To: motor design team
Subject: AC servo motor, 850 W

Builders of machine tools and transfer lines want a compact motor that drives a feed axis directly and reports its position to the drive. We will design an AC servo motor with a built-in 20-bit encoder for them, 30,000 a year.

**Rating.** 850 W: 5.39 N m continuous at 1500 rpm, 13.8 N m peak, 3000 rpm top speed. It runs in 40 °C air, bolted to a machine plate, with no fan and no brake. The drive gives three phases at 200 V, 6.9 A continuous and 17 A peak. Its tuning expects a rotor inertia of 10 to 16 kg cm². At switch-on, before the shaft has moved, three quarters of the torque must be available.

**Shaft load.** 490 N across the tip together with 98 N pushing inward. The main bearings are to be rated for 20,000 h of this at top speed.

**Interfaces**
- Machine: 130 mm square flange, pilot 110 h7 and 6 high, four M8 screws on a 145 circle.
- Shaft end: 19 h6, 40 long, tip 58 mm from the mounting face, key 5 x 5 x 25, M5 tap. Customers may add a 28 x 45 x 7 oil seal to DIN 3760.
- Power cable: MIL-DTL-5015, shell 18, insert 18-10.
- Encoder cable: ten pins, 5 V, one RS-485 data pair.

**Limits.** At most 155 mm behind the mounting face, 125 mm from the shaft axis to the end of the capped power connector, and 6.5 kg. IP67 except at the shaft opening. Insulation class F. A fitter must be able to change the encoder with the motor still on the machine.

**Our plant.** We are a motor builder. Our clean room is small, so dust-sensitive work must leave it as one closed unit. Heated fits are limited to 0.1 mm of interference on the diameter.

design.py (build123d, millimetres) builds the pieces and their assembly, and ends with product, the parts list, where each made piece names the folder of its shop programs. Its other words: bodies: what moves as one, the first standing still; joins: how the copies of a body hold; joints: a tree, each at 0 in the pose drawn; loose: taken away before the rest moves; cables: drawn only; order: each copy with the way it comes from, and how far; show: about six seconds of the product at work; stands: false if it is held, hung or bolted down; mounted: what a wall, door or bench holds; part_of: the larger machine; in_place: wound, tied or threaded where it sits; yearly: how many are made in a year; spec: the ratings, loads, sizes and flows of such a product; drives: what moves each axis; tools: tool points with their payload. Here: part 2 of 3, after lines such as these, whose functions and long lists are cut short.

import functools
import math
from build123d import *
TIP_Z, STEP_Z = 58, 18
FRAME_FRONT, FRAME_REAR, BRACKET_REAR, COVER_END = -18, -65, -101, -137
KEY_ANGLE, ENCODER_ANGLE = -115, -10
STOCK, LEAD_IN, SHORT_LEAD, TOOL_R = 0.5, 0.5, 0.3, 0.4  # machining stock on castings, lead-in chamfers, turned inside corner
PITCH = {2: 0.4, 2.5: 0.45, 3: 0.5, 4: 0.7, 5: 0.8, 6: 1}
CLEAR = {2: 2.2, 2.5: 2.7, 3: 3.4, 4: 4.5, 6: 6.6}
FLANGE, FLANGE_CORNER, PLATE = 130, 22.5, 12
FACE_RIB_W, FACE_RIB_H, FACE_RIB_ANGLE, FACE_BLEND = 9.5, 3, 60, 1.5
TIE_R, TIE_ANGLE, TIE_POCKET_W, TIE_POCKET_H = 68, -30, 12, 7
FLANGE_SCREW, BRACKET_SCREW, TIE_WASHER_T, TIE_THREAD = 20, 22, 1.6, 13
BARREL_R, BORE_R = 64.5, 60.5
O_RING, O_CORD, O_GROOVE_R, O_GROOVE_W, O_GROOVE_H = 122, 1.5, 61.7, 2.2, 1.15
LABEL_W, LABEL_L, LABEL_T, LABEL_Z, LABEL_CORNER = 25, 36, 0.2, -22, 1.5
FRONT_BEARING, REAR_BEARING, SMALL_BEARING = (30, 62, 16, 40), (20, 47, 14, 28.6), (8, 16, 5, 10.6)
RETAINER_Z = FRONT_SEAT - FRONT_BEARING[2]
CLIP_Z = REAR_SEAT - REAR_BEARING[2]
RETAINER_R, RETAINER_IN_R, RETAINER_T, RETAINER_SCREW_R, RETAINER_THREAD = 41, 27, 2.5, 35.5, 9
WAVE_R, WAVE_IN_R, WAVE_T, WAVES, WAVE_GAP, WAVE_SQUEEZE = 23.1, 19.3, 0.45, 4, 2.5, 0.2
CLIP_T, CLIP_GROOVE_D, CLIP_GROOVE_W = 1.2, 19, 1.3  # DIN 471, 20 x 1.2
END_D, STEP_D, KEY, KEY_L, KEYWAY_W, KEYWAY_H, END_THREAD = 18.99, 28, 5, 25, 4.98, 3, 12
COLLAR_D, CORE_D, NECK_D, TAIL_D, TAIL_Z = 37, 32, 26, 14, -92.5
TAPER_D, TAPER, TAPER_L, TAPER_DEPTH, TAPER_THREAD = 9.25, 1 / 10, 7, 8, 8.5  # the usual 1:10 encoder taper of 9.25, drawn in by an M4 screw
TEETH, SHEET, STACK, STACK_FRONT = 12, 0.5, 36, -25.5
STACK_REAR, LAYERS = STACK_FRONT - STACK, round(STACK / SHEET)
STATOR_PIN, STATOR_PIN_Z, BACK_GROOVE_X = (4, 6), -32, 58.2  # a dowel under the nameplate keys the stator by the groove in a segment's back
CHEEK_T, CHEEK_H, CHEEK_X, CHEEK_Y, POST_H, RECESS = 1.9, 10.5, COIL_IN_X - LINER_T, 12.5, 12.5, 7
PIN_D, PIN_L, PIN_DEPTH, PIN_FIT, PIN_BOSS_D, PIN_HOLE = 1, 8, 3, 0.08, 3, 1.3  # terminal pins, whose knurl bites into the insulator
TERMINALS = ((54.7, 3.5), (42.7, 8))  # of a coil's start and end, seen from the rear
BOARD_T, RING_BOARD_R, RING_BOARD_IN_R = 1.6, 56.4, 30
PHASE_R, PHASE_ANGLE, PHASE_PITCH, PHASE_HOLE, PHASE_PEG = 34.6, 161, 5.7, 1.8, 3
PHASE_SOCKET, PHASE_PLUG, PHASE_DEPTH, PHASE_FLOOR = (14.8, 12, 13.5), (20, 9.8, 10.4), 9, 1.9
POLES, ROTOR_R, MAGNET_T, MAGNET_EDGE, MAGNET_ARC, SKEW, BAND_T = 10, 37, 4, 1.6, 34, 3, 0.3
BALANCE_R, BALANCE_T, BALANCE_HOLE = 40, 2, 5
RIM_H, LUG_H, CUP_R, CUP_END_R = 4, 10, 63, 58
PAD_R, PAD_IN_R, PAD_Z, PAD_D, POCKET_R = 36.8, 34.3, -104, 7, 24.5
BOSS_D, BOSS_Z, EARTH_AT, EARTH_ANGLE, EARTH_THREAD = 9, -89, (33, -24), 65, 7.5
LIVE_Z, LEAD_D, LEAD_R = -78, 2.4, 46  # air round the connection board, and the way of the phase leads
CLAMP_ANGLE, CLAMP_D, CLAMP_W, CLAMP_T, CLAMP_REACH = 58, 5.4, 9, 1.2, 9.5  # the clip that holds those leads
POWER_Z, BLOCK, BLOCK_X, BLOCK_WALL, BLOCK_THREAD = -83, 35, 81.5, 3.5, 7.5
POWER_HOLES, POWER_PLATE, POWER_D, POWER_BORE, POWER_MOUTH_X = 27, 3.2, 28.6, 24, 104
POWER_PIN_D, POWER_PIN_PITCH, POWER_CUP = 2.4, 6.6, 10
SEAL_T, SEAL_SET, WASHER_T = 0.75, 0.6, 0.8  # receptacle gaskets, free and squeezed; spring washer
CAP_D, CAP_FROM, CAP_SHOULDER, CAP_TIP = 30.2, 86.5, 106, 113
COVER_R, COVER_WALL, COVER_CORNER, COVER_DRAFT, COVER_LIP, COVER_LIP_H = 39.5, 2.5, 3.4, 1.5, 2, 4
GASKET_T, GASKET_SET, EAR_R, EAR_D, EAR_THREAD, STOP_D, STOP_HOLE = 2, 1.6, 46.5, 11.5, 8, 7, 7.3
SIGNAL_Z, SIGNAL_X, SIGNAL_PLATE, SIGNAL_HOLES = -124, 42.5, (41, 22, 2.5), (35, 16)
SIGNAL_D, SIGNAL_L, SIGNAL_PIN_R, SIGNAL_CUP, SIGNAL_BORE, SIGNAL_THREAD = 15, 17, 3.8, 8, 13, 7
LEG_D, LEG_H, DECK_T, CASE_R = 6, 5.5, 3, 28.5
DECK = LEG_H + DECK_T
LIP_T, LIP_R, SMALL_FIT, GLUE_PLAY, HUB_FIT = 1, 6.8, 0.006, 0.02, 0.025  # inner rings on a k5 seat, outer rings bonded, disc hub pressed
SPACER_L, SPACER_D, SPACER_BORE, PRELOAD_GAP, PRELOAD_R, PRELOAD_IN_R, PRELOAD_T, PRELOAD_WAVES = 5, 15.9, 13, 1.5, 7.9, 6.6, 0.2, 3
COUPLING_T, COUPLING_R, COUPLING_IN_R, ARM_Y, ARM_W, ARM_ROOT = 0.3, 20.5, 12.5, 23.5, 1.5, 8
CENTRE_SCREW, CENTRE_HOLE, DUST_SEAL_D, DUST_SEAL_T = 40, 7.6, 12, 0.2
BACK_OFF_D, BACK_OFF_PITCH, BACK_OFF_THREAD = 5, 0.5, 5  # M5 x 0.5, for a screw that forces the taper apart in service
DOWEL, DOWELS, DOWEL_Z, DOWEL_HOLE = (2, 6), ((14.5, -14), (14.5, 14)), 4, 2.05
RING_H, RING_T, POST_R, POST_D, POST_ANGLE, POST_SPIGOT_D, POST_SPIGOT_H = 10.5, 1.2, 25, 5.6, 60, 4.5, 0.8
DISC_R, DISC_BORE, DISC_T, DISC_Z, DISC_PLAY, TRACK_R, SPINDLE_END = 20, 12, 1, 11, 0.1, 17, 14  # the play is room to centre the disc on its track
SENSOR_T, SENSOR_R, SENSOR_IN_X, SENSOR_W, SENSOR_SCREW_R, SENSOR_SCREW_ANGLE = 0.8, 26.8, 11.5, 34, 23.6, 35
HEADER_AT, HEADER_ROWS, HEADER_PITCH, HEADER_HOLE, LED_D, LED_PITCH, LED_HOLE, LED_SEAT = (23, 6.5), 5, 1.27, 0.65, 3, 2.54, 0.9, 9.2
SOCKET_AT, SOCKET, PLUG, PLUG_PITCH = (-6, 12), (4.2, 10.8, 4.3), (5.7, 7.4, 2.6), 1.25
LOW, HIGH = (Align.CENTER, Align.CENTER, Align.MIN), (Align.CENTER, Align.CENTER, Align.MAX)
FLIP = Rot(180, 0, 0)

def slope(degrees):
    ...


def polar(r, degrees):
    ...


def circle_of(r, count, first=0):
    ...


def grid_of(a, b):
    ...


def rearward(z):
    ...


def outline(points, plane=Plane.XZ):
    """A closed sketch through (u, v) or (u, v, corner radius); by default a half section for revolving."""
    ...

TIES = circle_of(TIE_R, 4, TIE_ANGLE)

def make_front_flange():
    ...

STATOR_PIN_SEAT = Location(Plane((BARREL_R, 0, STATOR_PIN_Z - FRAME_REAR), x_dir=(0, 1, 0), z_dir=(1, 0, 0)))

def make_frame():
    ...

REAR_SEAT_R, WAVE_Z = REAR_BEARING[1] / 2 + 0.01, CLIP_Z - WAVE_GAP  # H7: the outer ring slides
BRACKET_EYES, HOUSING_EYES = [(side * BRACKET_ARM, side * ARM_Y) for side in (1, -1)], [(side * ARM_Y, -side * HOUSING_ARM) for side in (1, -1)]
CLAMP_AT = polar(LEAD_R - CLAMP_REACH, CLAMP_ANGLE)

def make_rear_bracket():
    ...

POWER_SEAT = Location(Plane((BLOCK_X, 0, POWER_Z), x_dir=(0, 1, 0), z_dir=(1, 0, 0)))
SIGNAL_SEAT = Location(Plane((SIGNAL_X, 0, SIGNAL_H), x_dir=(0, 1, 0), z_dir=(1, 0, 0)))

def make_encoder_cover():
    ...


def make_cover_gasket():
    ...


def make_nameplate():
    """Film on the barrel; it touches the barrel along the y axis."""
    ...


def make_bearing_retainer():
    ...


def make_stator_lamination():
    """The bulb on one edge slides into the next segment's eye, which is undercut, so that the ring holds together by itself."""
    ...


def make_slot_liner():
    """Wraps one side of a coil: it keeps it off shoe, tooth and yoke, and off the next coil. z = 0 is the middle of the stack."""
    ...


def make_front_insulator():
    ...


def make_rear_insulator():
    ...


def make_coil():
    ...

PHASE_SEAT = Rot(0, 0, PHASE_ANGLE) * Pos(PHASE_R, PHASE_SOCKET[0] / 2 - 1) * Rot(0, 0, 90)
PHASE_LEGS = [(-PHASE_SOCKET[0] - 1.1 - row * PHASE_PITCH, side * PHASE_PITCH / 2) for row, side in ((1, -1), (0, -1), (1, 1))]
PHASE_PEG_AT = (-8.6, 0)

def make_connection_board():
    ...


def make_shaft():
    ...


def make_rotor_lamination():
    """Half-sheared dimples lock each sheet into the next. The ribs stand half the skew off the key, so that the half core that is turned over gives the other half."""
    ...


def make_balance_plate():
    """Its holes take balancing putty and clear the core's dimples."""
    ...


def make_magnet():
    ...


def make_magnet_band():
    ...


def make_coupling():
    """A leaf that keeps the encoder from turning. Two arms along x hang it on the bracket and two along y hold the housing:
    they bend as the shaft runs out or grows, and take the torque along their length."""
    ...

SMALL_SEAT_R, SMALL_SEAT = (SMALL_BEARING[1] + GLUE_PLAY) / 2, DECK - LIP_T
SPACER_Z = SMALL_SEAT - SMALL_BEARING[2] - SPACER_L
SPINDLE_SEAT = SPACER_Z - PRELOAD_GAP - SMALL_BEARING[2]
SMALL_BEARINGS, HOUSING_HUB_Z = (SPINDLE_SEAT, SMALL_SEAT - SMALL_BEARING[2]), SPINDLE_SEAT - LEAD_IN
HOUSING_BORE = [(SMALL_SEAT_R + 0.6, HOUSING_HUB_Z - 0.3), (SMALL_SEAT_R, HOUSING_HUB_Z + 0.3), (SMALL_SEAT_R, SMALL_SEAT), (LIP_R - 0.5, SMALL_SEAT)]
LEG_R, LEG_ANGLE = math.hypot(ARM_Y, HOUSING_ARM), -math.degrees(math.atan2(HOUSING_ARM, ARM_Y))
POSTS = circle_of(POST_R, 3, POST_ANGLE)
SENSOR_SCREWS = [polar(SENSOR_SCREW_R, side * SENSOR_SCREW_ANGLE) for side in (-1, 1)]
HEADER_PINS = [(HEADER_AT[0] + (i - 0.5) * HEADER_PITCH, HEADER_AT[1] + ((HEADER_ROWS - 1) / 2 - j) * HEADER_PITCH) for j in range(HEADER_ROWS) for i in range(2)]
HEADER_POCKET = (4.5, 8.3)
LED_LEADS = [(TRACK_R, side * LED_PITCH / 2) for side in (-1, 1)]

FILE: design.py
@functools.cache
def housing_casting():
    with BuildPart() as part:
        with BuildSketch(rearward(DECK + STOCK)) as deck:
            Circle(CASE_R)
            with PolarLocations(LEG_R, 2, -LEG_ANGLE):
                Circle(LEG_D / 2 + 0.4)
            fillet([v for v in deck.vertices() if abs(Vector(v).length - CASE_R) < 0.01 and abs(v.Y) > 1], 2)
        extrude(amount=DECK_T + STOCK)
        draft(part.faces().filter_by(GeomType.CYLINDER), rearward(DECK + STOCK), 2)
        Hole(SMALL_SEAT_R + 5)
        revolve(outline([
            (LIP_R, DECK + STOCK), (SMALL_SEAT_R + 6, DECK + STOCK), (SMALL_SEAT_R + 6, LEG_H), (SMALL_SEAT_R + 3, LEG_H, 1), (SMALL_SEAT_R + 2.5, HOUSING_HUB_Z),
            (SMALL_SEAT_R - 0.25, HOUSING_HUB_Z), (SMALL_SEAT_R - 0.8, SMALL_SEAT - STOCK), (LIP_R, SMALL_SEAT - STOCK)]), Axis.Z)
        with Locations(rearward(LEG_H).location):
            with PolarLocations(LEG_R, 2, -LEG_ANGLE):
                Cone(LEG_D / 2 + 0.2, LEG_D / 2, LEG_H - COUPLING_T + STOCK, align=LOW)
            with PolarLocations(POST_R, 3, POST_ANGLE):
                Cone(2.7, 2.5, 3, align=LOW)
        with BuildSketch(rearward(DECK + STOCK)), Locations((HEADER_AT[0], -HEADER_AT[1])):
            RectangleRounded(*HEADER_POCKET, 1.5)  # clears the header's solder joints
        extrude(amount=1.3 + STOCK, taper=5, mode=Mode.SUBTRACT)
    return part.part


def make_encoder_housing():
    with BuildPart() as part:
        add(housing_casting())
        split(bisect_by=Plane.XY.offset(DECK), keep=Keep.BOTTOM)
        revolve(outline([(0, HOUSING_BORE[0][1]), *HOUSING_BORE, (0, SMALL_SEAT)]), Axis.Z, mode=Mode.SUBTRACT)
        with Locations(*[(x, y, COUPLING_T) for x, y in HOUSING_EYES]):
            Cylinder(LEG_D, 2 * STOCK, align=HIGH, mode=Mode.SUBTRACT)
            Hole(2.5 / 2)
        with Locations(*[(x, y, DECK) for x, y in POSTS]):
            CounterBoreHole(2.5 / 2, POST_SPIGOT_D / 2 + 0.05, POST_SPIGOT_H + 0.2)
        with Locations(*SENSOR_SCREWS):
            Hole(2 / 2)
        with Locations(*DOWELS):
            Hole(DOWEL[0] / 2)
    return part.part


def make_bearing_spacer():
    """With the wave washer it pushes the two outer rings apart."""
    with BuildPart() as part:
        Cylinder(SPACER_D / 2, SPACER_L, align=LOW)
        Hole(SPACER_BORE / 2)
    return part.part


HUB_BORE, HUB_FLANGE_R, HUB_FLANGE_Z, SHOULDER_R = 7, 9, DECK + 0.8, 5
SPINDLE_R, HUB_SEAT_R, TAPER_Z = (SMALL_BEARING[0] + SMALL_FIT) / 2, (HUB_BORE + HUB_FIT) / 2, PAD_Z - TAIL_Z
SPINDLE_START, SPINDLE_NECK = TAPER_Z - TAPER_L, TAPER_Z + 1
SPINDLE = [(HUB_SEAT_R - SHORT_LEAD, SPINDLE_END), (HUB_SEAT_R, SPINDLE_END - SHORT_LEAD), (HUB_SEAT_R, SMALL_SEAT), (SPINDLE_R - 0.2, SMALL_SEAT), (SPINDLE_R, SMALL_SEAT - SHORT_LEAD),
           (SPINDLE_R, SPINDLE_SEAT), (SHOULDER_R, SPINDLE_SEAT)]
SPINDLE_TAPER = [((TAPER_D + TAPER * (z - TAPER_Z)) / 2 - lead, z) for z, lead in ((SPINDLE_START, SHORT_LEAD), (SPINDLE_START + SHORT_LEAD, 0), (SPINDLE_NECK, 0))]
SPINDLE_GROOVES = [(2 * r - 0.4, z, z + 1) for r, z in ((HUB_SEAT_R, SMALL_SEAT), (SPINDLE_R, SPINDLE_SEAT))]


def make_encoder_shaft():
    """Hollow for the screw that draws its taper into the motor's shaft. To take it off, a pin is dropped in that screw's place, and a screw in the back-off thread bears on it."""
    with BuildPart() as part:
        revolve(outline([(0, SPINDLE_END), *SPINDLE, (SHOULDER_R, SPINDLE_NECK), *SPINDLE_TAPER[::-1], (0, SPINDLE_START)]), Axis.Z)
        for d, low, high in SPINDLE_GROOVES:
            revolve(outline([(d / 2, low), (d / 2 + 1, low), (d / 2 + 1, high), (d / 2, high)]), Axis.Z, mode=Mode.SUBTRACT)
        Hole(CLEAR[4] / 2)
        with Locations((0, 0, SPINDLE_END)):
            Hole(BACK_OFF_D / 2, BACK_OFF_THREAD)
    return part.part


DISC_SEAT_R, HUB_TOP = (DISC_BORE - DISC_PLAY) / 2, SPINDLE_END - 0.5  # the centre screw bears on the encoder shaft alone
HUB_DISC_SIDE = [(DISC_SEAT_R - SHORT_LEAD, HUB_TOP), (DISC_SEAT_R, HUB_TOP - SHORT_LEAD), (DISC_SEAT_R, DISC_Z), (HUB_FLANGE_R, DISC_Z)]
HUB_BEARING_SIDE = [(SHOULDER_R, SMALL_SEAT), (SHOULDER_R, HUB_FLANGE_Z), (HUB_FLANGE_R, HUB_FLANGE_Z)]
HUB_LEAD = 0.15


def make_disc_hub():
    """Pressed down to the encoder shaft's step, it also backs the rear inner ring against the preload."""
    with BuildPart() as part:
        revolve(outline([(HUB_BORE / 2, HUB_TOP), *HUB_DISC_SIDE, *HUB_BEARING_SIDE[::-1], (HUB_BORE / 2 + HUB_LEAD, SMALL_SEAT), (HUB_BORE / 2, SMALL_SEAT + HUB_LEAD)]), Axis.Z)
    return part.part


def make_code_disc():
    with BuildPart() as part:
        Cylinder(DISC_R, DISC_T, align=LOW)
        with Locations((0, 0, DISC_T)):
            CounterSinkHole(DISC_BORE / 2, DISC_BORE / 2 + 0.2, counter_sink_angle=90)
        chamfer(part.edges().group_by(Axis.Z)[0].sort_by(Edge.length)[0], 0.2)
    return part.part


def led_arm(z):
    with BuildSketch(Plane.XY.offset(z)) as sketch, Locations((TRACK_R, 0)):
        Circle(3)
        Rectangle(CASE_R - TRACK_R - 0.7, 6, align=(Align.MIN, Align.CENTER))
    return sketch.sketch


def make_dust_ring():
    """Closes the room round the disc, holds the light source on an arm, and carries the main board on three posts."""
    lean = RING_H * slope(0.7)
    with BuildPart() as part:
        revolve(outline([(CASE_R, 0), (CASE_R - lean, RING_H), (CASE_R - RING_T - lean, RING_H), (CASE_R - RING_T, 0)]), Axis.Z)
        with BuildSketch(rearward(RING_H)), PolarLocations(POST_R, 3, POST_ANGLE):
            Circle(POST_D / 2)
            Rectangle(POST_D / 2, POST_D, align=(Align.MIN, Align.CENTER))
        extrude(amount=RING_H, taper=0.7)
        with Locations(*POSTS):
            Cylinder(POST_SPIGOT_D / 2, POST_SPIGOT_H, align=HIGH)
        extrude(led_arm(LED_SEAT), -2)
        with Locations((TRACK_R, 0)):
            Hole(LED_D / 2 + 0.05)
        with Locations(*[(x, y, -POST_SPIGOT_H) for x, y in POSTS]):
            Cone(CLEAR[2.5] / 2, CLEAR[2.5] / 2 + lean, RING_H + POST_SPIGOT_H, align=LOW, mode=Mode.SUBTRACT)
    return part.part


def make_detector_board():
    with BuildPart() as part:
        with BuildSketch() as sketch:
            Circle(SENSOR_R)
            with Locations((SENSOR_IN_X, 0)):
                Rectangle(SENSOR_R, SENSOR_W, align=(Align.MIN, Align.CENTER), mode=Mode.INTERSECT)
            for places, d in ((SENSOR_SCREWS, CLEAR[2]), (DOWELS, DOWEL_HOLE), (HEADER_PINS, HEADER_HOLE)):
                with Locations(*places):
                    Circle(d / 2, mode=Mode.SUBTRACT)
        extrude(amount=SENSOR_T)
    return part.part


def make_encoder_board():
    with BuildPart() as part:
        with BuildSketch():
            Circle(CASE_R)
            for places, d in ((POSTS, CLEAR[2.5]), (HEADER_PINS, HEADER_HOLE), (LED_LEADS, LED_HOLE), ([(0, 0)], CENTRE_HOLE)):
                with Locations(*places):
                    Circle(d / 2, mode=Mode.SUBTRACT)
        extrude(amount=BOARD_T)
    return part.part


# ---------------------------------------------------------------- bought parts

def screw(size, length, head):
    with BuildPart() as part:
        tip = 0.6 * PITCH[size]
        revolve(outline([(0, -length), (size / 2 - tip, -length), (size / 2, tip - length), *head, (0, head[-1][1])]), Axis.Z)
    return part.part


def cap_screw(size, length, washer=0.0):
    """ISO 4762, with a captive spring washer if one is given."""
    d, key = {4: (7, 3), 6: (10, 5)}[size]
    with BuildPart() as part:
        add(screw(size, length - washer, [(size / 2, washer), (d / 2, washer), (d / 2, washer + 0.9 * size), (0.45 * d, washer + size)]))
        if washer:
            Cylinder(0.48 * d, washer, align=LOW)
        with BuildSketch(Plane.XY.offset(washer + size)):
            RegularPolygon(key / 2, 6, major_radius=False)
        extrude(amount=-0.55 * size, mode=Mode.SUBTRACT)
    return part.part


def plain_pin(d, length, point):
    with BuildPart() as part:
        Cylinder(d / 2, length, align=LOW)
        chamfer(part.edges().filter_by(GeomType.CIRCLE), point)
    return part.part


def make_retainer_screw():
    """ISO 10642 M3 x 10."""
    with BuildPart() as part:
        add(screw(3, 10, [(1.5, -1.86), (3.36, 0)]))
        with BuildSketch():
            RegularPolygon(1, 6, major_radius=False)
        extrude(amount=-1.3, mode=Mode.SUBTRACT)
    return part.part


def pan_screw(size, length, washer=0.0):
    """ISO 7045, with a captive spring washer if one is given."""
    d, height = {2: (4, 1.6), 2.5: (5, 2.1), 3: (5.6, 2.4), 4: (8, 3.1)}[size]
    top = washer + height
    with BuildPart() as part:
        add(screw(size, length - washer, [(size / 2, washer), (d / 2, washer), (d / 2, washer + 0.45 * height), (0.42 * d, top - 0.18 * height), (0.3 * d, top)]))
        if washer:
            Cylinder(d / 2 + 0.3, washer, align=LOW)
        for turn in (0, 90):
            extrude(outline([(-0.28 * d, top), (0.28 * d, top), (0.08 * d, top - 0.6 * height), (-0.08 * d, top - 0.6 * height)], Plane.XZ.rotated((0, 0, turn))), 0.06 * d, both=True, mode=Mode.SUBTRACT)
    return part.part


def ball_track(bearing):
    """Radius of the balls' circle, and of a ball."""
    bore, outside = bearing[:2]
    return (bore + outside) / 4, 0.15 * (outside - bore)


def inner_ring(bearing):
    bore, outside, width, ring = bearing
    edge, (track, ball) = outside / 80, ball_track(bearing)
    with BuildPart() as part:
        revolve(outline([(bore / 2 + edge, 0), (ring / 2, 0), (ring / 2, width), (bore / 2 + edge, width), (bore / 2, width - edge), (bore / 2, edge)]), Axis.Z)
        with Locations((0, 0, width / 2)):
            Torus(track, ball + 0.03, mode=Mode.SUBTRACT)
    return part.part


def outer_ring(bearing):
    bore, outside, width, ring = bearing
    edge, lip, land, (track, ball) = outside / 80, ring / 2 + 0.3, (bore + outside - ring) / 2, ball_track(bearing)
    face = [(land, width / 10), (lip, width / 10), (lip, width / 25), (land, width / 25), (land, 0), (outside / 2 - edge, 0), (outside / 2, edge)]
    with BuildPart() as part:
        revolve(outline(face + [(r, width - z) for r, z in face[::-1]]), Axis.Z)
        with Locations((0, 0, width / 2)):
            Torus(track, ball)
    return part.part


def wave_washer(outside, inside, thickness, waves, gap):
    rise = (gap + WAVE_SQUEEZE - thickness) / 2
    section = [(inside, 0), (outside, 0), (outside, thickness), (inside, thickness)]
    rims = [Edge.make_spline([Vector(*polar(r, a), z + rise * (1 + math.cos(math.radians(waves * a)))) for a in range(0, 360, 36 // waves)], periodic=True) for r, z in section]
    with BuildPart() as part:
        add(Solid(Shell([Face.make_surface_from_curves(a, b) for a, b in zip(rims, rims[1:] + rims[:1])])).fix())
    return part.part


def make_circlip():
    with BuildPart() as part:
        with BuildSketch():
            with Locations((-0.6, 0)):
                Circle(CLIP_GROOVE_D / 2 + 2)
            with PolarLocations(11.4, 2, -14, 28, endpoint=True):
                Circle(2)
                Circle(1, mode=Mode.SUBTRACT)
            Circle(CLIP_GROOVE_D / 2, mode=Mode.SUBTRACT)
            Rectangle(CLIP_GROOVE_D, 2, align=(Align.MIN, Align.CENTER), mode=Mode.SUBTRACT)
        extrude(amount=CLIP_T)
    return part.part


def make_key():
    with BuildPart() as part:
        with BuildSketch(Plane.YZ):
            SlotOverall(2 * KEY_L - 0.1, KEY, rotation=90)
            Rectangle(2 * KEY, 2 * KEY_L, align=(Align.CENTER, Align.MIN), mode=Mode.SUBTRACT)
        extrude(amount=KEY)
        chamfer(part.edges().group_by(Axis.X)[0] + part.edges().group_by(Axis.X)[-1], 0.3)
    return part.part


def make_o_ring():
    with BuildPart() as part:
        Torus((O_RING + O_CORD) / 2, O_CORD / 2)
    return part.part


def receptacle_gasket(width, length, holes, bore):
    with BuildPart() as part:
        with BuildSketch():
            RectangleRounded(width, length, 2.5)
            Circle(bore / 2, mode=Mode.SUBTRACT)
            with Locations(*grid_of(*holes)):
                Circle(1.6, mode=Mode.SUBTRACT)
        extrude(amount=SEAL_T)
    return part.part


POWER_L = POWER_MOUTH_X - BLOCK_X - SEAL_SET
POWER_PINS = grid_of(POWER_PIN_PITCH, POWER_PIN_PITCH)
POWER_WAYS = dict(zip("BADC", POWER_PINS))  # insert 18-10: A to D run clockwise from the key, seen from the mouth


def make_power_receptacle():
    lead, r = 25.4 / 18, POWER_D / 2
    thread = [p for k in range(10) for z in [POWER_L - 1.2 - k * lead] for p in ((r, z), (r, z - 0.25), (r - 0.7, z - 0.25 - (lead - 0.25) / 2))]
    with BuildPart() as part:
        with BuildSketch():
            RectangleRounded(BLOCK, BLOCK, 3)
            with Locations(*grid_of(POWER_HOLES, POWER_HOLES)):
                Circle(1.6, mode=Mode.SUBTRACT)
            Circle(POWER_BORE / 2, mode=Mode.SUBTRACT)
        extrude(amount=POWER_PLATE)
        revolve(outline([(0, -5), (11, -5), (11, 0), (r - 0.7, 0), (r - 0.7, POWER_PLATE + 1), *thread[::-1], (r - 1, POWER_L), (POWER_BORE / 2, POWER_L), (POWER_BORE / 2, 5), (0, 5)]), Axis.Z)
        with Locations((-POWER_BORE / 2, 0, 5)):
            Box(2.6, 1.6, POWER_L - 6, align=LOW)  # polarising key
        with Locations(*POWER_PINS):
            Hole(POWER_PIN_D / 2)
    return part.part


def make_power_pin():
    """Held in the insert between its solder cup and a shoulder."""
    r, tip = POWER_PIN_D / 2, POWER_L - 2.5
    with BuildPart() as part:
        revolve(outline([(0, tip), (r, tip, 1.1), (r, 6), (r + 0.5, 5), (r, 5), (r, -5), (r + 0.6, -5), (r + 0.6, -POWER_CUP), (r + 0.1, -POWER_CUP), (r + 0.1, -6), (0, -6)]), Axis.Z)
    return part.part


def make_dust_cap():
    r, shoulder, tip = CAP_D / 2, CAP_SHOULDER - CAP_FROM, CAP_TIP - CAP_FROM
    with BuildPart() as part:
        revolve(outline([(r, 0), (r, shoulder, 4), (2.6, tip - 3, 2), (1.4, tip, 1), (0, tip), (0, tip - 3.6), (POWER_D / 2 - 0.1, shoulder - 0.7, 3), (POWER_D / 2 - 0.1, 0)]), Axis.Z)
    return part.part


SIGNAL_PINS = circle_of(SIGNAL_PIN_R, 8, 22.5) + circle_of(1.2, 2)


def make_signal_receptacle():
    width, length, plate = SIGNAL_PLATE
    r = SIGNAL_D / 2
    with BuildPart() as part:
        with BuildSketch():
            RectangleRounded(width, length, 2.5)
            with Locations(*grid_of(*SIGNAL_HOLES)):
                Circle(1.6, mode=Mode.SUBTRACT)
        extrude(amount=plate)
        revolve(outline([(0, -5), (SIGNAL_BORE / 2 - 0.6, -5), (SIGNAL_BORE / 2 - 0.2, -4.6), (SIGNAL_BORE / 2 - 0.2, plate), (r + 3, plate), (r + 3, SIGNAL_L - 7), (r + 2, SIGNAL_L - 6), (r - 0.6, SIGNAL_L - 6),
                         (r - 0.6, SIGNAL_L - 4), (r, SIGNAL_L - 4), (r, SIGNAL_L - 0.5), (r - 0.5, SIGNAL_L), (r - 1.5, SIGNAL_L), (r - 1.5, 7), (0, 7)]), Axis.Z)
        with Locations((0, r - 1.5, 7)):
            Box(1.4, 1.6, SIGNAL_L - 8, align=LOW)  # polarising key
        with Locations(*[(x, y, -SIGNAL_CUP) for x, y in SIGNAL_PINS]):
            Cylinder(0.5, SIGNAL_CUP + SIGNAL_L - 3, align=LOW)
    return part.part


TERMINAL_T, TERMINAL_L, TERMINAL_D = 0.8, 14, 3.6


def make_earth_terminal():
    with BuildPart() as part:
        with BuildSketch():
            Circle(4)
            Rectangle(TERMINAL_L - 5, 3, align=(Align.MIN, Align.CENTER))
            Circle(2.15, mode=Mode.SUBTRACT)
        extrude(amount=TERMINAL_T)
        with BuildSketch(Plane.YZ.offset(TERMINAL_L)), Locations((0, TERMINAL_D / 2)):
            Circle(TERMINAL_D / 2)
            Circle(1.25, mode=Mode.SUBTRACT)
        extrude(amount=-6)
    return part.part


def make_led():
    """The flange lies on the dust ring's arm at z = 0; the lens points down."""
    with BuildPart() as part:
        revolve(outline([(0, -4.2), (LED_D / 2, -4.2, 1.4), (LED_D / 2, 0), (1.9, 0), (1.9, 1), (0, 1)]), Axis.Z)
        with GridLocations(0, LED_PITCH, 1, 2):
            Cylinder(0.3, RING_H - LED_SEAT + BOARD_T + 1, align=LOW)
    return part.part


def make_pin_header():
    with BuildPart() as part:
        Box(2 * HEADER_PITCH, HEADER_ROWS * HEADER_PITCH, 1.5, align=LOW)
        with Locations((0, 0, -SENSOR_T - 0.7)), GridLocations(HEADER_PITCH, HEADER_PITCH, 2, HEADER_ROWS):
            Cylinder(0.23, RING_H + BOARD_T + 1.7, align=LOW)
    return part.part


PLUG_DEPTH, PLUG_H, BARB = 3.4, 0.7, 0.35


def make_socket():
    """Its mouth faces +x; the window in its roof takes the plug's barb."""
    with BuildPart() as part:
        Box(*SOCKET, align=(Align.MAX, Align.CENTER, Align.MIN))
        with Locations((0, 0, PLUG_H)):
            Box(PLUG_DEPTH, PLUG[1] + 0.1, PLUG[2] + 0.1, align=(Align.MAX, Align.CENTER, Align.MIN), mode=Mode.SUBTRACT)
        with Locations((-1, 0, PLUG_H + 1)):
            Box(1.8, 2.4, SOCKET[2], align=(Align.MAX, Align.CENTER, Align.MIN), mode=Mode.SUBTRACT)
    return part.part


def make_plug():
    top = PLUG[2]
    with BuildPart() as part:
        Box(*PLUG, align=(Align.MIN, Align.CENTER, Align.MIN))
        extrude(outline([(PLUG_DEPTH - 2.6, top), (PLUG_DEPTH - 1.05, top + 0.1 + BARB), (PLUG_DEPTH - 1.05, top)]), 1, both=True)
    return part.part


PHASE_WAYS = [(y, PHASE_PLUG[2] / 2 + side * PHASE_PITCH / 2) for (_, y), side in zip(PHASE_LEGS, (1, -1, 1))]
PHASE_KEY = (1.6, 0.8)


def make_phase_socket():
    """Its mouth faces +x; a groove in its floor keys the plug, and the window in its roof takes the barb."""
    length, mouth = PHASE_SOCKET[0], (Align.MAX, Align.CENTER, Align.MIN)
    with BuildPart() as part:
        Box(*PHASE_SOCKET, align=mouth)
        with Locations((0, 0, PHASE_FLOOR)):
            Box(PHASE_DEPTH, PHASE_PLUG[1] + 0.1, PHASE_PLUG[2] + 0.1, align=mouth, mode=Mode.SUBTRACT)
        with Locations((0, PHASE_PITCH / 2, PHASE_FLOOR - PHASE_KEY[1] - 0.1)):
            Box(PHASE_DEPTH, PHASE_KEY[0] + 0.2, 1, align=mouth, mode=Mode.SUBTRACT)
        with Locations((-2, 0, PHASE_FLOOR + 1)):
            Box(3.2, 4.4, PHASE_SOCKET[2], align=mouth, mode=Mode.SUBTRACT)
        for (x, y), (_, z) in zip(PHASE_LEGS, PHASE_WAYS):
            top, half = PHASE_FLOOR + z, 0.55
            leg = [(-length, top + half), (x - half, top + half), (x - half, -BOARD_T - 0.8), (x + half, -BOARD_T - 0.8), (x + half, top - half), (-length, top - half)]
            extrude(outline(leg, Plane.XZ.offset(-y)), half, both=True)
        with Locations(PHASE_PEG_AT):
            Cylinder(PHASE_PEG / 2 - 0.05, BOARD_T + 0.8, align=HIGH)
    return part.part


def make_phase_plug():
    top = PHASE_PLUG[2]
    with BuildPart() as part:
        Box(*PHASE_PLUG, align=(Align.MIN, Align.CENTER, Align.MIN))
        with Locations((0, PHASE_PITCH / 2)):
            Box(PHASE_DEPTH, *PHASE_KEY, align=(Align.MIN, Align.CENTER, Align.MAX))
        chamfer(part.edges().group_by(Axis.X)[0].filter_by(Axis.Z).group_by(Edge.length)[-1], LEAD_IN)
        extrude(outline([(PHASE_DEPTH - 5, top), (PHASE_DEPTH - 2.05, top + 0.1 + BARB), (PHASE_DEPTH - 2.05, top)]), 2, both=True)
    return part.part


CLAMP_Z = CLAMP_T + CLAMP_D / 2


def make_lead_clip():
    """A P-clip: its screw hole is the origin, and the leads pass along y."""
    with BuildPart() as part:
        with BuildSketch(Plane.XZ):
            with Locations((CLAMP_REACH, CLAMP_Z)):
                Circle(CLAMP_Z)
            with Locations((-CLAMP_W / 2, 0)):
                Rectangle(CLAMP_W / 2 + CLAMP_REACH, 2 * CLAMP_T, align=Align.MIN)
            with Locations((CLAMP_REACH, CLAMP_Z)):
                Circle(CLAMP_D / 2, mode=Mode.SUBTRACT)
        extrude(amount=CLAMP_W / 2, both=True)
        Hole(CLEAR[4] / 2)
    return part.part


def make_dust_seal():
    with BuildPart() as part:
        Cylinder(DUST_SEAL_D / 2, DUST_SEAL_T, align=LOW)
    return part.part


# ---------------------------------------------------------------- places

MOTOR = Pos(0, 0, FLANGE / 2) * Rot(90, 0, 0)
ROTOR = MOTOR * Rot(0, 0, KEY_ANGLE)
LABEL_SEAT = Location(Plane((BARREL_R, 0, LABEL_Z - LABEL_L / 2), x_dir=(0, 1, 0), z_dir=(1, 0, 0)))
WARNED_SIDES = [MOTOR * Rot(0, 0, turn) for turn in (90, 180, 270)]  # the sides that the nameplate leaves free
SEGMENTS = [MOTOR * Rot(0, 0, 360 * k / TEETH) for k in range(TEETH)]
STACK_MIDDLE = Pos(0, 0, STACK_FRONT - STACK / 2)
CORE_HALVES = [ROTOR * STACK_MIDDLE * turn for turn in (Rot(0, 0, 0), FLIP)]
POLE_PLACES = [half * Rot(0, 0, 360 * k / POLES + SKEW / 2) for half in CORE_HALVES for k in range(POLES)]
REAR_CAPS = [segment * Pos(0, 0, STACK_REAR) * FLIP for segment in SEGMENTS]
RING_BOARD = MOTOR * Pos(0, 0, STACK_REAR - POST_H) * FLIP
PHASE = RING_BOARD * Pos(0, 0, BOARD_T) * PHASE_SEAT
PHASE_PLUGGED = PHASE * Pos(-PHASE_DEPTH, 0, PHASE_FLOOR)
CLAMP = MOTOR * Pos(*CLAMP_AT, BOSS_Z) * Rot(0, 0, CLAMP_ANGLE)
ENCODER = MOTOR * Pos(0, 0, PAD_Z) * Rot(0, 0, ENCODER_ANGLE) * FLIP
SPINNING = ROTOR * Pos(0, 0, PAD_Z) * FLIP
MAIN_BOARD = ENCODER * Pos(0, 0, DECK + RING_H)
COVER = ENCODER * Pos(0, 0, PAD_Z - BRACKET_REAR + GASKET_SET)
POWER = MOTOR * POWER_SEAT * Pos(0, 0, SEAL_SET)
SIGNAL = COVER * SIGNAL_SEAT * Pos(0, 0, SEAL_SET)
EARTH = MOTOR * Pos(*EARTH_AT, BOSS_Z) * Rot(0, 0, EARTH_ANGLE)
PLUGGED = MAIN_BOARD * Pos(SOCKET_AT[0] - PLUG_DEPTH, SOCKET_AT[1], BOARD_T + PLUG_H)

if __name__ == "__main__":
    stator_lamination, rotor_lamination, balance_plate = make_stator_lamination(), make_rotor_lamination(), make_balance_plate()
    front_insulator, rear_insulator, liner, coil, magnet = make_front_insulator(), make_rear_insulator(), make_slot_liner(), make_coil(), make_magnet()
    flange_screw, bracket_screw = cap_screw(6, FLANGE_SCREW), cap_screw(6, BRACKET_SCREW, TIE_WASHER_T)
    retainer_screw, receptacle_screw, cover_screw = make_retainer_screw(), pan_screw(3, 10, WASHER_T), pan_screw(4, 12)
    encoder_screw, coupling_screw, board_screw, detector_screw = pan_screw(3, 6), pan_screw(2.5, 6), pan_screw(2.5, 18), pan_screw(2, 4)
    terminal_pin, dowel = plain_pin(PIN_D, PIN_L, SHORT_LEAD), plain_pin(*DOWEL, DOWEL[0] / 10)
    small_inner, small_outer, o_ring, power_pin = inner_ring(SMALL_BEARING), outer_ring(SMALL_BEARING), make_o_ring(), make_power_pin()
    label = make_nameplate()  # the warning labels are cut to the same shape
    assembly = Compound(children=[
        MOTOR * make_front_flange(),  # Front flange-1

        MOTOR * Pos(0, 0, FRAME_REAR) * make_frame(),  # Frame-1
        MOTOR * make_rear_bracket(),  # Rear bracket-1
        COVER * make_encoder_cover(),  # Encoder cover-1
        COVER * Pos(0, 0, -GASKET_SET) * make_cover_gasket(),  # Cover gasket-1
        MOTOR * LABEL_SEAT * label,  # Nameplate-1
        *[side * LABEL_SEAT * label for side in WARNED_SIDES],  # Warning label
        *[MOTOR * Pos(x, y, -TIE_POCKET_H) * flange_screw for x, y in TIES],  # Flange screw
        *[MOTOR * Pos(x, y, FRAME_REAR - LUG_H) * FLIP * bracket_screw for x, y in TIES],  # Bracket screw
        *[MOTOR * Pos(0, 0, z) * o_ring for z in (FRAME_FRONT + O_GROOVE_H / 2, FRAME_REAR - O_GROOVE_H / 2)],  # Frame seal
        *[COVER * Pos(x, y, COVER_LIP_H) * cover_screw for x, y in circle_of(EAR_R, 4, 45)],  # Cover screw
        MOTOR * Pos(0, 0, RETAINER_Z) * outer_ring(FRONT_BEARING),  # Front bearing outer-1
        ROTOR * Pos(0, 0, RETAINER_Z) * inner_ring(FRONT_BEARING),  # Front bearing inner-1
        MOTOR * Pos(0, 0, RETAINER_Z) * FLIP * make_bearing_retainer(),  # Bearing retainer-1
        *[MOTOR * Pos(x, y, RETAINER_Z - RETAINER_T) * FLIP * retainer_screw for x, y in circle_of(RETAINER_SCREW_R, 3, FACE_RIB_ANGLE)],  # Retainer screw
        MOTOR * Pos(0, 0, CLIP_Z) * outer_ring(REAR_BEARING),  # Rear bearing outer-1
        ROTOR * Pos(0, 0, CLIP_Z) * inner_ring(REAR_BEARING),  # Rear bearing inner-1
        MOTOR * Pos(0, 0, WAVE_Z) * wave_washer(WAVE_R, WAVE_IN_R, WAVE_T, WAVES, WAVE_GAP),  # Wave washer-1
        ROTOR * Pos(0, 0, CLIP_Z - CLIP_T) * make_circlip(),  # Circlip-1
        *[segment * Pos(0, 0, STACK_REAR + k * SHEET) * stator_lamination for segment in SEGMENTS for k in range(LAYERS)],  # Stator lamination
        *[segment * STACK_MIDDLE * Rot(turn, 0, 0) * liner for segment in SEGMENTS for turn in (0, 180)],  # Slot liner
        *[segment * Pos(0, 0, STACK_FRONT) * front_insulator for segment in SEGMENTS],  # Front insulator
        *[cap * rear_insulator for cap in REAR_CAPS],  # Rear insulator
        *[cap * Pos(x, y, CHEEK_H - PIN_DEPTH) * terminal_pin for cap in REAR_CAPS for x, y in TERMINALS],  # Terminal pin
        *[segment * STACK_MIDDLE * coil for segment in SEGMENTS],  # Coil
        RING_BOARD * make_connection_board(),  # Connection board-1
        PHASE * make_phase_socket(),  # Phase socket-1
        PHASE_PLUGGED * make_phase_plug(),  # Phase plug-1
        MOTOR * Pos(0, 0, FRAME_REAR) * STATOR_PIN_SEAT * Pos(0, 0, -STATOR_PIN[1] - 0.1) * plain_pin(*STATOR_PIN, STATOR_PIN[0] / 10),  # Stator pin-1
        ROTOR * make_shaft(),  # Shaft-1
        ROTOR * Pos(END_D / 2 - KEYWAY_H, 0, TIP_Z) * make_key(),  # Key-1
        *[half * Pos(0, 0, k * SHEET) * rotor_lamination for half in CORE_HALVES for k in range(LAYERS // 2)],  # Rotor lamination
        *[ROTOR * Pos(0, 0, z) * balance_plate for z in (STACK_FRONT, STACK_REAR - BALANCE_T)],  # Balance plate
        *[place * magnet for place in POLE_PLACES],  # Magnet
        ROTOR * Pos(0, 0, STACK_REAR) * make_magnet_band(),  # Magnet band-1
        ENCODER * make_coupling(),  # Coupling-1
        *[ENCODER * Pos(x, y) * FLIP * coupling_screw for x, y in HOUSING_EYES],  # Coupling screw
        SPINNING * make_encoder_shaft(),  # Encoder shaft-1
        SPINNING * Pos(0, 0, SPINDLE_END) * cap_screw(4, CENTRE_SCREW),  # Centre screw-1
        *[SPINNING * Pos(0, 0, z) * small_inner for z in SMALL_BEARINGS],  # Encoder bearing inner
        *[ENCODER * Pos(0, 0, z) * small_outer for z in SMALL_BEARINGS],  # Encoder bearing outer
        ENCODER * Pos(0, 0, SPACER_Z) * make_bearing_spacer(),  # Bearing spacer-1
        ENCODER * Pos(0, 0, SPACER_Z - PRELOAD_GAP) * wave_washer(PRELOAD_R, PRELOAD_IN_R, PRELOAD_T, PRELOAD_WAVES, PRELOAD_GAP),  # Encoder wave washer-1
        SPINNING * make_disc_hub(),  # Disc hub-1
        SPINNING * Pos(0, 0, DISC_Z) * make_code_disc(),  # Code disc-1
        ENCODER * make_encoder_housing(),  # Encoder housing-1
        *[ENCODER * Pos(x, y, COUPLING_T) * encoder_screw for x, y in BRACKET_EYES],  # Encoder screw
        *[ENCODER * Pos(x, y, DOWEL_Z) * dowel for x, y in DOWELS],  # Detector dowel
        ENCODER * Pos(0, 0, DECK) * make_detector_board(),  # Detector board-1
        *[ENCODER * Pos(x, y, DECK + SENSOR_T) * detector_screw for x, y in SENSOR_SCREWS],  # Detector screw
        ENCODER * Pos(*HEADER_AT, DECK + SENSOR_T) * make_pin_header(),  # Pin header-1
        ENCODER * Pos(0, 0, DECK) * make_dust_ring(),  # Dust ring-1
        ENCODER * Pos(TRACK_R, 0, DECK + LED_SEAT) * make_led(),  # Infrared LED-1
        MAIN_BOARD * make_encoder_board(),  # Encoder board-1
        *[MAIN_BOARD * Pos(x, y, BOARD_T) * board_screw for x, y in POSTS],  # Board screw
        MAIN_BOARD * Pos(0, 0, BOARD_T) * make_dust_seal(),  # Dust seal-1
        MAIN_BOARD * Pos(*SOCKET_AT, BOARD_T) * make_socket(),  # Harness socket-1
        PLUGGED * make_plug(),  # Harness plug-1
        POWER * Pos(0, 0, -SEAL_SET) * receptacle_gasket(BLOCK - 0.4, BLOCK - 0.4, (POWER_HOLES, POWER_HOLES), POWER_BORE),  # Power gasket-1
        POWER * make_power_receptacle(),  # Power receptacle-1
        *[POWER * Pos(x, y) * power_pin for x, y in POWER_PINS],  # Power pin
        POWER * Pos(0, 0, CAP_FROM - BLOCK_X - SEAL_SET) * make_dust_cap(),  # Dust cap-1
        SIGNAL * Pos(0, 0, -SEAL_SET) * receptacle_gasket(*SIGNAL_PLATE[:2], SIGNAL_HOLES, SIGNAL_BORE),  # Signal gasket-1
        SIGNAL * make_signal_receptacle(),  # Signal receptacle-1
        *[POWER * Pos(x, y, POWER_PLATE) * receptacle_screw for x, y in grid_of(POWER_HOLES, POWER_HOLES)],  # Receptacle screw
        *[SIGNAL * Pos(x, y, SIGNAL_PLATE[2]) * receptacle_screw for x, y in grid_of(*SIGNAL_HOLES)],  # Receptacle screw
        EARTH * make_earth_terminal(),  # Earth terminal-1
        EARTH * Pos(0, 0, TERMINAL_T) * pan_screw(4, 8, WASHER_T),  # Earth screw-1
        CLAMP * make_lead_clip(),  # Lead clip-1
        CLAMP * Pos(0, 0, 2 * CLAMP_T) * pan_screw(4, 8),  # Clip screw-1
    ])


# ---------------------------------------------------------------- product

def at(place, x=0, y=0, z=0):
    return [round(v, 3) for v in (place * Pos(x, y, z)).position]


def way(place, x=0, y=0, z=0):
    return [round(v, 4) for v in ((place * Pos(x, y, z)).position - place.position).normalized()]


def copies(name, count, first=1):
    return [f"{name}-{k}" for k in range(first, first + count)]


def put(names, side, travel, **more):
    return {"put": [names] if isinstance(names, str) else names, "from": side, "travel": travel, **more}


def lead(d, colour, *points):
    return {"d": d, "finish": f"{colour} plastic", "through": [["frame", at(place, *point), way(place, *heading)] for place, point, heading in points]}


def bought(name, finish, material, grams, **more):
    return {"bought": name, "finish": finish, "material": material, "grams": grams, **more}


def male_thread(size, length):
    return [{"male": True, "d": size, "pitch": PITCH[size], "from": [0, 0, 0], "to": [0, 0, -length]}]


def made(folder, material, finish, **more):
    return {"folder": folder, "material": material, "finish": finish, **more}


FRONT, REAR, SIDE, SIGNAL_SIDE = way(MOTOR, z=1), way(MOTOR, z=-1), way(POWER, z=1), way(SIGNAL, z=1)
BLACK = "#1e1f21 paint"
STACKS = [copies("Stator lamination", LAYERS, 1 + k * LAYERS) for k in range(TEETH)]
CORES = [copies("Rotor lamination", LAYERS // 2, 1 + k * LAYERS // 2) for k in range(2)]
MAGNETS, POWER_UNIT = copies("Magnet", 2 * POLES), ["Power receptacle-1", *copies("Power pin", 4)]
SMALL_RINGS = [[f"Encoder bearing inner-{k}", f"Encoder bearing outer-{k}"] for k in (1, 2)]
POWER_NAME = "waterproof receptacle CE05-2A18-10PD-D, shell 18, 4 pins, 23 A 500 V"


def segment_joins(k):
    stack, coil, front, rear = STACKS[k], f"Coil-{k + 1}", f"Front insulator-{k + 1}", f"Rear insulator-{k + 1}"
    return [*[[a, b, "glue"] for a, b in zip(stack, stack[1:])],  # baked together by the sheet's own bonding varnish
            # The coil binds liners and insulators to the tooth, and impregnating varnish sets them all
            *[[liner, stack[LAYERS // 2], "glue"] for liner in copies("Slot liner", 2, 2 * k + 1)],
            [front, stack[-1], "glue"], [rear, stack[0], "glue"], [coil, front, "glue"], [coil, rear, "glue"],
            *[[pin, *hold] for pin in copies("Terminal pin", 2, 2 * k + 1) for hold in ((rear, "press"), (coil, "solder"), ("Connection board-1", "solder"))],
            [rear, "Connection board-1", "stake"],
            [stack[LAYERS // 2], "Frame-1", "glue"]]  # besides the shrink fit: epoxy is injected along the groove in its back, and bonds every sheet


def segment_steps(k):
    return {"group": f"segment {k + 1}", "steps": [
        {"put": STACKS[k][:1]}, *[put(sheet, FRONT, 3) for sheet in STACKS[k][1:]],
        *[put(f"Slot liner-{2 * k + 1 + i}", way(SEGMENTS[k], y=side), 15) for i, side in enumerate((1, -1))],
        put(f"Front insulator-{k + 1}", FRONT, 10), put(f"Rear insulator-{k + 1}", REAR, 10), put(copies("Terminal pin", 2, 2 * k + 1), REAR, 10),
        {"put": [f"Coil-{k + 1}"], "in_place": "wound"}]}  # hooked on its pins, and soldered to them


def phase_lead(k, pin, colour):
    """From its cup through the clip, and half round the hub to the plug: that arc lets the bracket stand 45 off while the plug is pushed in."""
    cup, (u, v) = POWER_WAYS[pin], circle_of(LEAD_D / 3**0.5, 3, 90)[(2, 0, 1)[k]]
    arc = [(MOTOR * Rot(0, 0, angle), (LEAD_R + spread * u, 0, BOSS_Z + CLAMP_Z + spread * v + lift), (0, 1, 0)) for angle, lift, spread in ((30, 2, 2), (90, 1, 1), (125, 3, 1))]
    return lead(LEAD_D, colour, (POWER, (*cup, -POWER_CUP), (0, 0, -1)), (MOTOR, (BARREL_R - 4, cup[0], POWER_Z + cup[1]), (-1, 0, 0)), arc[0],
                *[(CLAMP, (CLAMP_REACH + u, side * CLAMP_W / 2, CLAMP_Z + v), (0, 1, 0)) for side in (-1, 1)], *arc[1:], (PHASE_PLUGGED, (PHASE_PLUG[0], *PHASE_WAYS[k]), (-1, 0, 0)))


def signal_lead(k, pin, colour):
    """In an S over the board: slack enough to reach the plug with the cover lifted off."""
    left, z = (k - 2) * PLUG_PITCH, BOARD_T + 5
    loop = [((9 + left, 5, z), (0, -1, 0)), ((-3, -2 - left, z), (-1, 0, 0)), ((left - 14, -9, z), (0, -1, 0)), ((-2, left - 16, z), (1, 0, 0)), ((23, left - 2, z), (1, 0.3, 0))]
    return lead(0.9, colour, (PLUGGED, (PLUG[0], left, PLUG[2] / 2), (1, 0, 0)), *[(MAIN_BOARD, *bend) for bend in loop], (SIGNAL, (*SIGNAL_PINS[pin], -SIGNAL_CUP), (0, 0, 1)))


product = {
    "name": "AC servo motor, 850 W, 130 mm flange",
    "yearly": 30000,
    "pieces": {
        "Front flange": made("front_flange", "aluminium A356", "aluminium", inside=BLACK),  # painted black all over but for its machined faces
        "Frame": made("frame", "aluminium 6063-T6", BLACK),
        "Rear bracket": made("rear_bracket", "aluminium A380", BLACK),
        "Encoder cover": made("encoder_cover", "aluminium A380", BLACK),
        "Cover gasket": made("cover_gasket", "rubber NBR", "black rubber"),
        "Nameplate": made("nameplate", "PET", "#e4e6e8 plastic"),
        "Bearing retainer": made("bearing_retainer", "structural steel S355", "zinc steel"),
        "Stator lamination": made("stator_lamination", "electrical steel M400-50A", "steel"),
        "Slot liner": made("slot_liner", "PET", "#efe9d2 plastic"),  # class F laminate NMN: aramid paper on both sides of a PET film
        "Front insulator": made("front_insulator", "PPS-GF40", "#e2d6b4 plastic"),
        "Rear insulator": made("rear_insulator", "PPS-GF40", "#e2d6b4 plastic", set=True),
        "Coil": made("coil", "copper", "copper", flexible=True),  # soft enamelled wire while it is wound; rigid once varnished
        "Connection board": made("connection_board", "FR4", "green plastic"),
        "Shaft": made("shaft", "steel C45", "steel"),
        "Rotor lamination": made("rotor_lamination", "electrical steel M400-50A", "steel"),
        "Balance plate": made("balance_plate", "stainless steel 304", "stainless steel"),
        "Coupling": made("coupling", "stainless spring steel 301", "stainless steel", flexible=True),
        "Bearing spacer": made("bearing_spacer", "aluminium 6061-T6", "aluminium"),
        "Encoder housing": made("encoder_housing", "aluminium A380", "aluminium"),
        "Encoder shaft": made("encoder_shaft", "stainless steel 303", "stainless steel"),
        "Disc hub": made("disc_hub", "brass C360", "brass"),
        "Dust ring": made("dust_ring", "PC V0", "black plastic"),
        "Detector board": made("detector_board", "FR4", "green plastic"),
        "Encoder board": made("encoder_board", "FR4", "green plastic"),
        # Each screw without a spring washer has a patch of thread locker.
        "Flange screw": {"bought": f"ISO4762 M6x{FLANGE_SCREW}", "finish": "zinc steel"},
        "Bracket screw": bought(f"socket cap screw M6x{BRACKET_SCREW} with captive spring washer", "blackened steel", "steel", 8.5, threads=male_thread(6, BRACKET_SCREW - TIE_WASHER_T)),
        "Retainer screw": {"bought": "ISO10642 M3x10"},
        "Cover screw": {"bought": "ISO7045 M4x12"},
        "Earth screw": bought("pan head screw M4x8 with captive spring washer", "zinc steel", "steel", 1.8, threads=male_thread(4, 8 - WASHER_T)),
        "Clip screw": {"bought": "ISO7045 M4x8"},
        "Encoder screw": {"bought": "ISO7045 M3x6"},
        "Coupling screw": {"bought": "ISO7045 M2.5x6"},
        "Centre screw": {"bought": f"ISO4762 M4x{CENTRE_SCREW}"},
        "Stator pin": {"bought": "ISO2338 {}x{}".format(*STATOR_PIN)},
        "Detector dowel": {"bought": "ISO2338 {}x{}".format(*DOWEL)},
        "Board screw": {"bought": "ISO7045 M2.5x18"},
        "Detector screw": {"bought": "ISO7045 M2x4"},
        "Receptacle screw": bought("pan head screw M3x10 with captive spring washer", "zinc steel", "steel", 1, threads=male_thread(3, 10 - WASHER_T)),
        "Frame seal": {"bought": f"ORING {O_RING}x{O_CORD}", "material": "rubber NBR"},
        "Front bearing outer": bought("ball bearing 6206-2RS, 30 x 62 x 16", "steel", "bearing steel 100Cr6", 140),
        "Front bearing inner": bought("ball bearing 6206-2RS, 30 x 62 x 16", "steel", "bearing steel 100Cr6", 60),
        "Rear bearing outer": bought("ball bearing 6204-2RS, 20 x 47 x 14", "steel", "bearing steel 100Cr6", 76),
        "Rear bearing inner": bought("ball bearing 6204-2RS, 20 x 47 x 14", "steel", "bearing steel 100Cr6", 30),
        "Encoder bearing outer": {"bought": "BEARING 688"},
        "Encoder bearing inner": {"bought": "BEARING 688"},
        "Wave washer": bought("wave spring washer 38.6 x 46.2 x 0.45 for a 47 bearing seat, 3.8 free, 90 N at 2.5", "blackened steel", "spring steel", 1.8, flexible=True),
        "Encoder wave washer": bought("wave spring washer 13.2 x 15.8 x 0.2 for a 16 bearing seat, 2.0 free, 14 N at 1.5", "blackened steel", "spring steel", 0.1, flexible=True),
        "Circlip": bought("circlip DIN 471 20 x 1.2", "blackened steel", "spring steel", 1.3, flexible=True),
        "Key": bought("parallel key DIN 6885 AB 5 x 5 x 25", "steel", "steel C45", 4.7),
        "Magnet": bought("arc magnet NdFeB N48SH 22 x 17.8 x 4, nickel plated", "nickel", "neodymium", 9.8),
        "Magnet band": bought("resin-impregnated glass banding tape 0.3", "#d9cf9c plastic", "glass fibre", 5),
        "Code disc": bought("glass code disc 40 x 12 x 1, 2048 lines, index, and U, V, W tracks for 10 poles", "clear", "glass", 2.9),
        "Infrared LED": bought("infrared LED 3 mm, collimated point source, 850 nm, 20 mA", "clear", "epoxy", 0.1),
        "Pin header": bought("board stacking header 2 x 5, 1.27 pitch", "black plastic", "PA6", 0.2),
        "Harness socket": bought("latching socket, 5 way, 1.25 pitch, side entry", "white plastic", "PA6", 0.3),
        "Harness plug": bought("latching plug, 5 way, 1.25 pitch", "white plastic", "PA6", 0.2),
        "Dust seal": bought("self-adhesive polyester dot 12 x 0.2", "black plastic", "PET", 0.03),
        "Warning label": bought("self-adhesive polyester label 25 x 36 x 0.2, hot-surface sign ISO 7010 W017", "#f2c318 plastic", "PET", 0.24),
        "Terminal pin": bought("knurled terminal pin 1 x 8, pointed, tinned", "tin", "copper", 0.05),
        "Phase socket": bought("keyed latching socket, 2 x 2, 5.7 pitch, side entry, 23 A 600 V", "black plastic", "PPS-GF40", 3),
        "Phase plug": bought("keyed latching plug, 2 x 2, 5.7 pitch, 23 A 600 V", "black plastic", "PPS-GF40", 3),
        "Lead clip": bought("heat-stabilised nylon P-clip 5.4 for M4", "black plastic", "PA6", 0.6),
        "Power receptacle": bought(POWER_NAME, "#26282a paint", "aluminium", 24),
        "Power pin": bought(POWER_NAME, "silver", "brass", 1.2),
        "Power gasket": bought("flange gasket for shell 18, 0.75 thick", "black rubber", "rubber NBR", 0.7),
        "Dust cap": bought("dip-moulded vinyl cap for 1 1/8 in threads", "#141416 plastic", "TPE", 2.8),
        "Signal receptacle": bought("round encoder receptacle, 10 pins, IP67, with oblong flange", "#26282a paint", "zinc", 18),
        "Signal gasket": bought("flange gasket for the encoder receptacle, 0.75 thick", "black rubber", "rubber NBR", 0.7),
        "Earth terminal": bought("crimp ring terminal M4, 1.5 mm2", "tin", "copper", 0.6),
    },
    "bodies": {
        "frame": ["Frame-1"],
        "rotor": ["Shaft-1", "Key-1", *CORES[0], *CORES[1], *copies("Balance plate", 2), *MAGNETS, "Magnet band-1", "Front bearing inner-1", "Rear bearing inner-1", "Circlip-1",
                  "Encoder shaft-1", "Centre screw-1", *copies("Encoder bearing inner", 2), "Disc hub-1", "Code disc-1"],
        "cap": ["Dust cap-1"],
    },
    "joins": [
        *[join for k in range(TEETH) for join in segment_joins(k)],
        *[[a, b, "press"] for core in CORES for a, b in zip(core, core[1:])],  # dimple in dimple
        *[[name, "Shaft-1", "press"] for name in (CORES[0][-1], CORES[1][-1], *copies("Balance plate", 2))],
        *[[name, "Shaft-1", "press"] for name in ("Front bearing inner-1", "Rear bearing inner-1", "Key-1")],
        *[[name, CORES[k // POLES][LAYERS // 4], "glue"] for k, name in enumerate(MAGNETS)],  # each to all the sheets under it
        ["Magnet band-1", "Magnet-1", "tie"],  # wound over all twenty and cured
        ["Balance plate-1", CORES[0][-1], "glue"], ["Balance plate-2", CORES[1][-1], "glue"],
        *[[name, "Encoder shaft-1", "press"] for name in (*copies("Encoder bearing inner", 2), "Disc hub-1")],
        *[[name, "Encoder housing-1", "glue"] for name in copies("Encoder bearing outer", 2)],  # it sets while the wave washer holds the pair preloaded
        *[[name, "Encoder housing-1", "press"] for name in copies("Detector dowel", 2)],
        ["Code disc-1", "Disc hub-1", "glue"], ["Dust seal-1", "Encoder board-1", "glue"], ["Nameplate-1", "Frame-1", "glue"], ["Stator pin-1", "Frame-1", "press"],
        *[[name, "Frame-1", "glue"] for name in copies("Warning label", 3)],
        ["Phase socket-1", "Connection board-1", "solder"], ["Phase plug-1", "Phase socket-1", "snap"],
        ["Pin header-1", "Detector board-1", "solder"], ["Pin header-1", "Encoder board-1", "solder"], ["Infrared LED-1", "Encoder board-1", "solder"],
        ["Harness socket-1", "Encoder board-1", "solder"], ["Harness plug-1", "Harness socket-1", "snap"],
    ],
    "joints": [
        {"name": "shaft", "type": "hinge", "on": "frame", "moves": "rotor", "at": at(MOTOR), "axis": FRONT},
        {"name": "cap", "type": "slide", "on": "frame", "moves": "cap", "at": at(POWER), "axis": SIDE, "range": [0, 40], "loose": True},
    ],
    # 152 turns a phase give the rated torque within 6.9 A and the peak within 17 A, at the shaft and with warm magnets.
    "drives": [{"joint": "shaft", "by": ["Coil-1", "Magnet-1"], "rated": 5.39, "peak": 13.8, "speed": 18000, "brake": False}],
    "tools": [{"on": "Shaft-1", "at": at(MOTOR, z=TIP_Z), "payload_kg": 50}],
    # Supply, all from the separate servo drive, which also holds the overload trip and the torque-off input:
    # - 3 x 200 V, 6.9 A rated, 17 A peak: power pins A (U, red), B (V, white), C (W, blue), three leads of 1.5 mm2, phase plug and socket, connection board, four coils a phase, star point on the board.
    # - Earth: power pin D, a lead of 1.5 mm2, ring terminal under its own screw in the rear bracket.
    # - 5 V, 0.15 A: encoder receptacle, five leads (5 V, 0 V, data +, data -, cable screen), plug, encoder board; its 3.3 V regulator feeds
    #   the controller, the LED and, through the pin header, the detector board, which gives sine, cosine, index and the
    #   commutation signals U, V, W: at power-up the rotor is known within 30 electrical degrees. A TVS array at the socket guards the data pair.
    # There is no brake, fan or stop button.
    "cables": [
        *[phase_lead(k, pin, colour) for k, (pin, colour) in enumerate(zip("ABC", ("red", "white", "blue")))],
        lead(LEAD_D, "green", (POWER, (*POWER_WAYS["D"], -POWER_CUP), (0, 0, -1)), (MOTOR, (BARREL_R - 12, POWER_WAYS["D"][0], POWER_Z + POWER_WAYS["D"][1]), (-1, 0, 0)),
             (EARTH, (TERMINAL_L, 0, TERMINAL_D / 2), (-1, 0, 0))),
        *[signal_lead(k, pin, colour) for k, (pin, colour) in enumerate(zip((3, 2, 1, 0, 7), ("red", "black", "blue", "white", "green")))],
    ],
    "order": [
        *[segment_steps(k) for k in range(TEETH)],
        {"group": "star board", "steps": [{"put": ["Connection board-1"]}, put("Phase socket-1", REAR, 10)]},
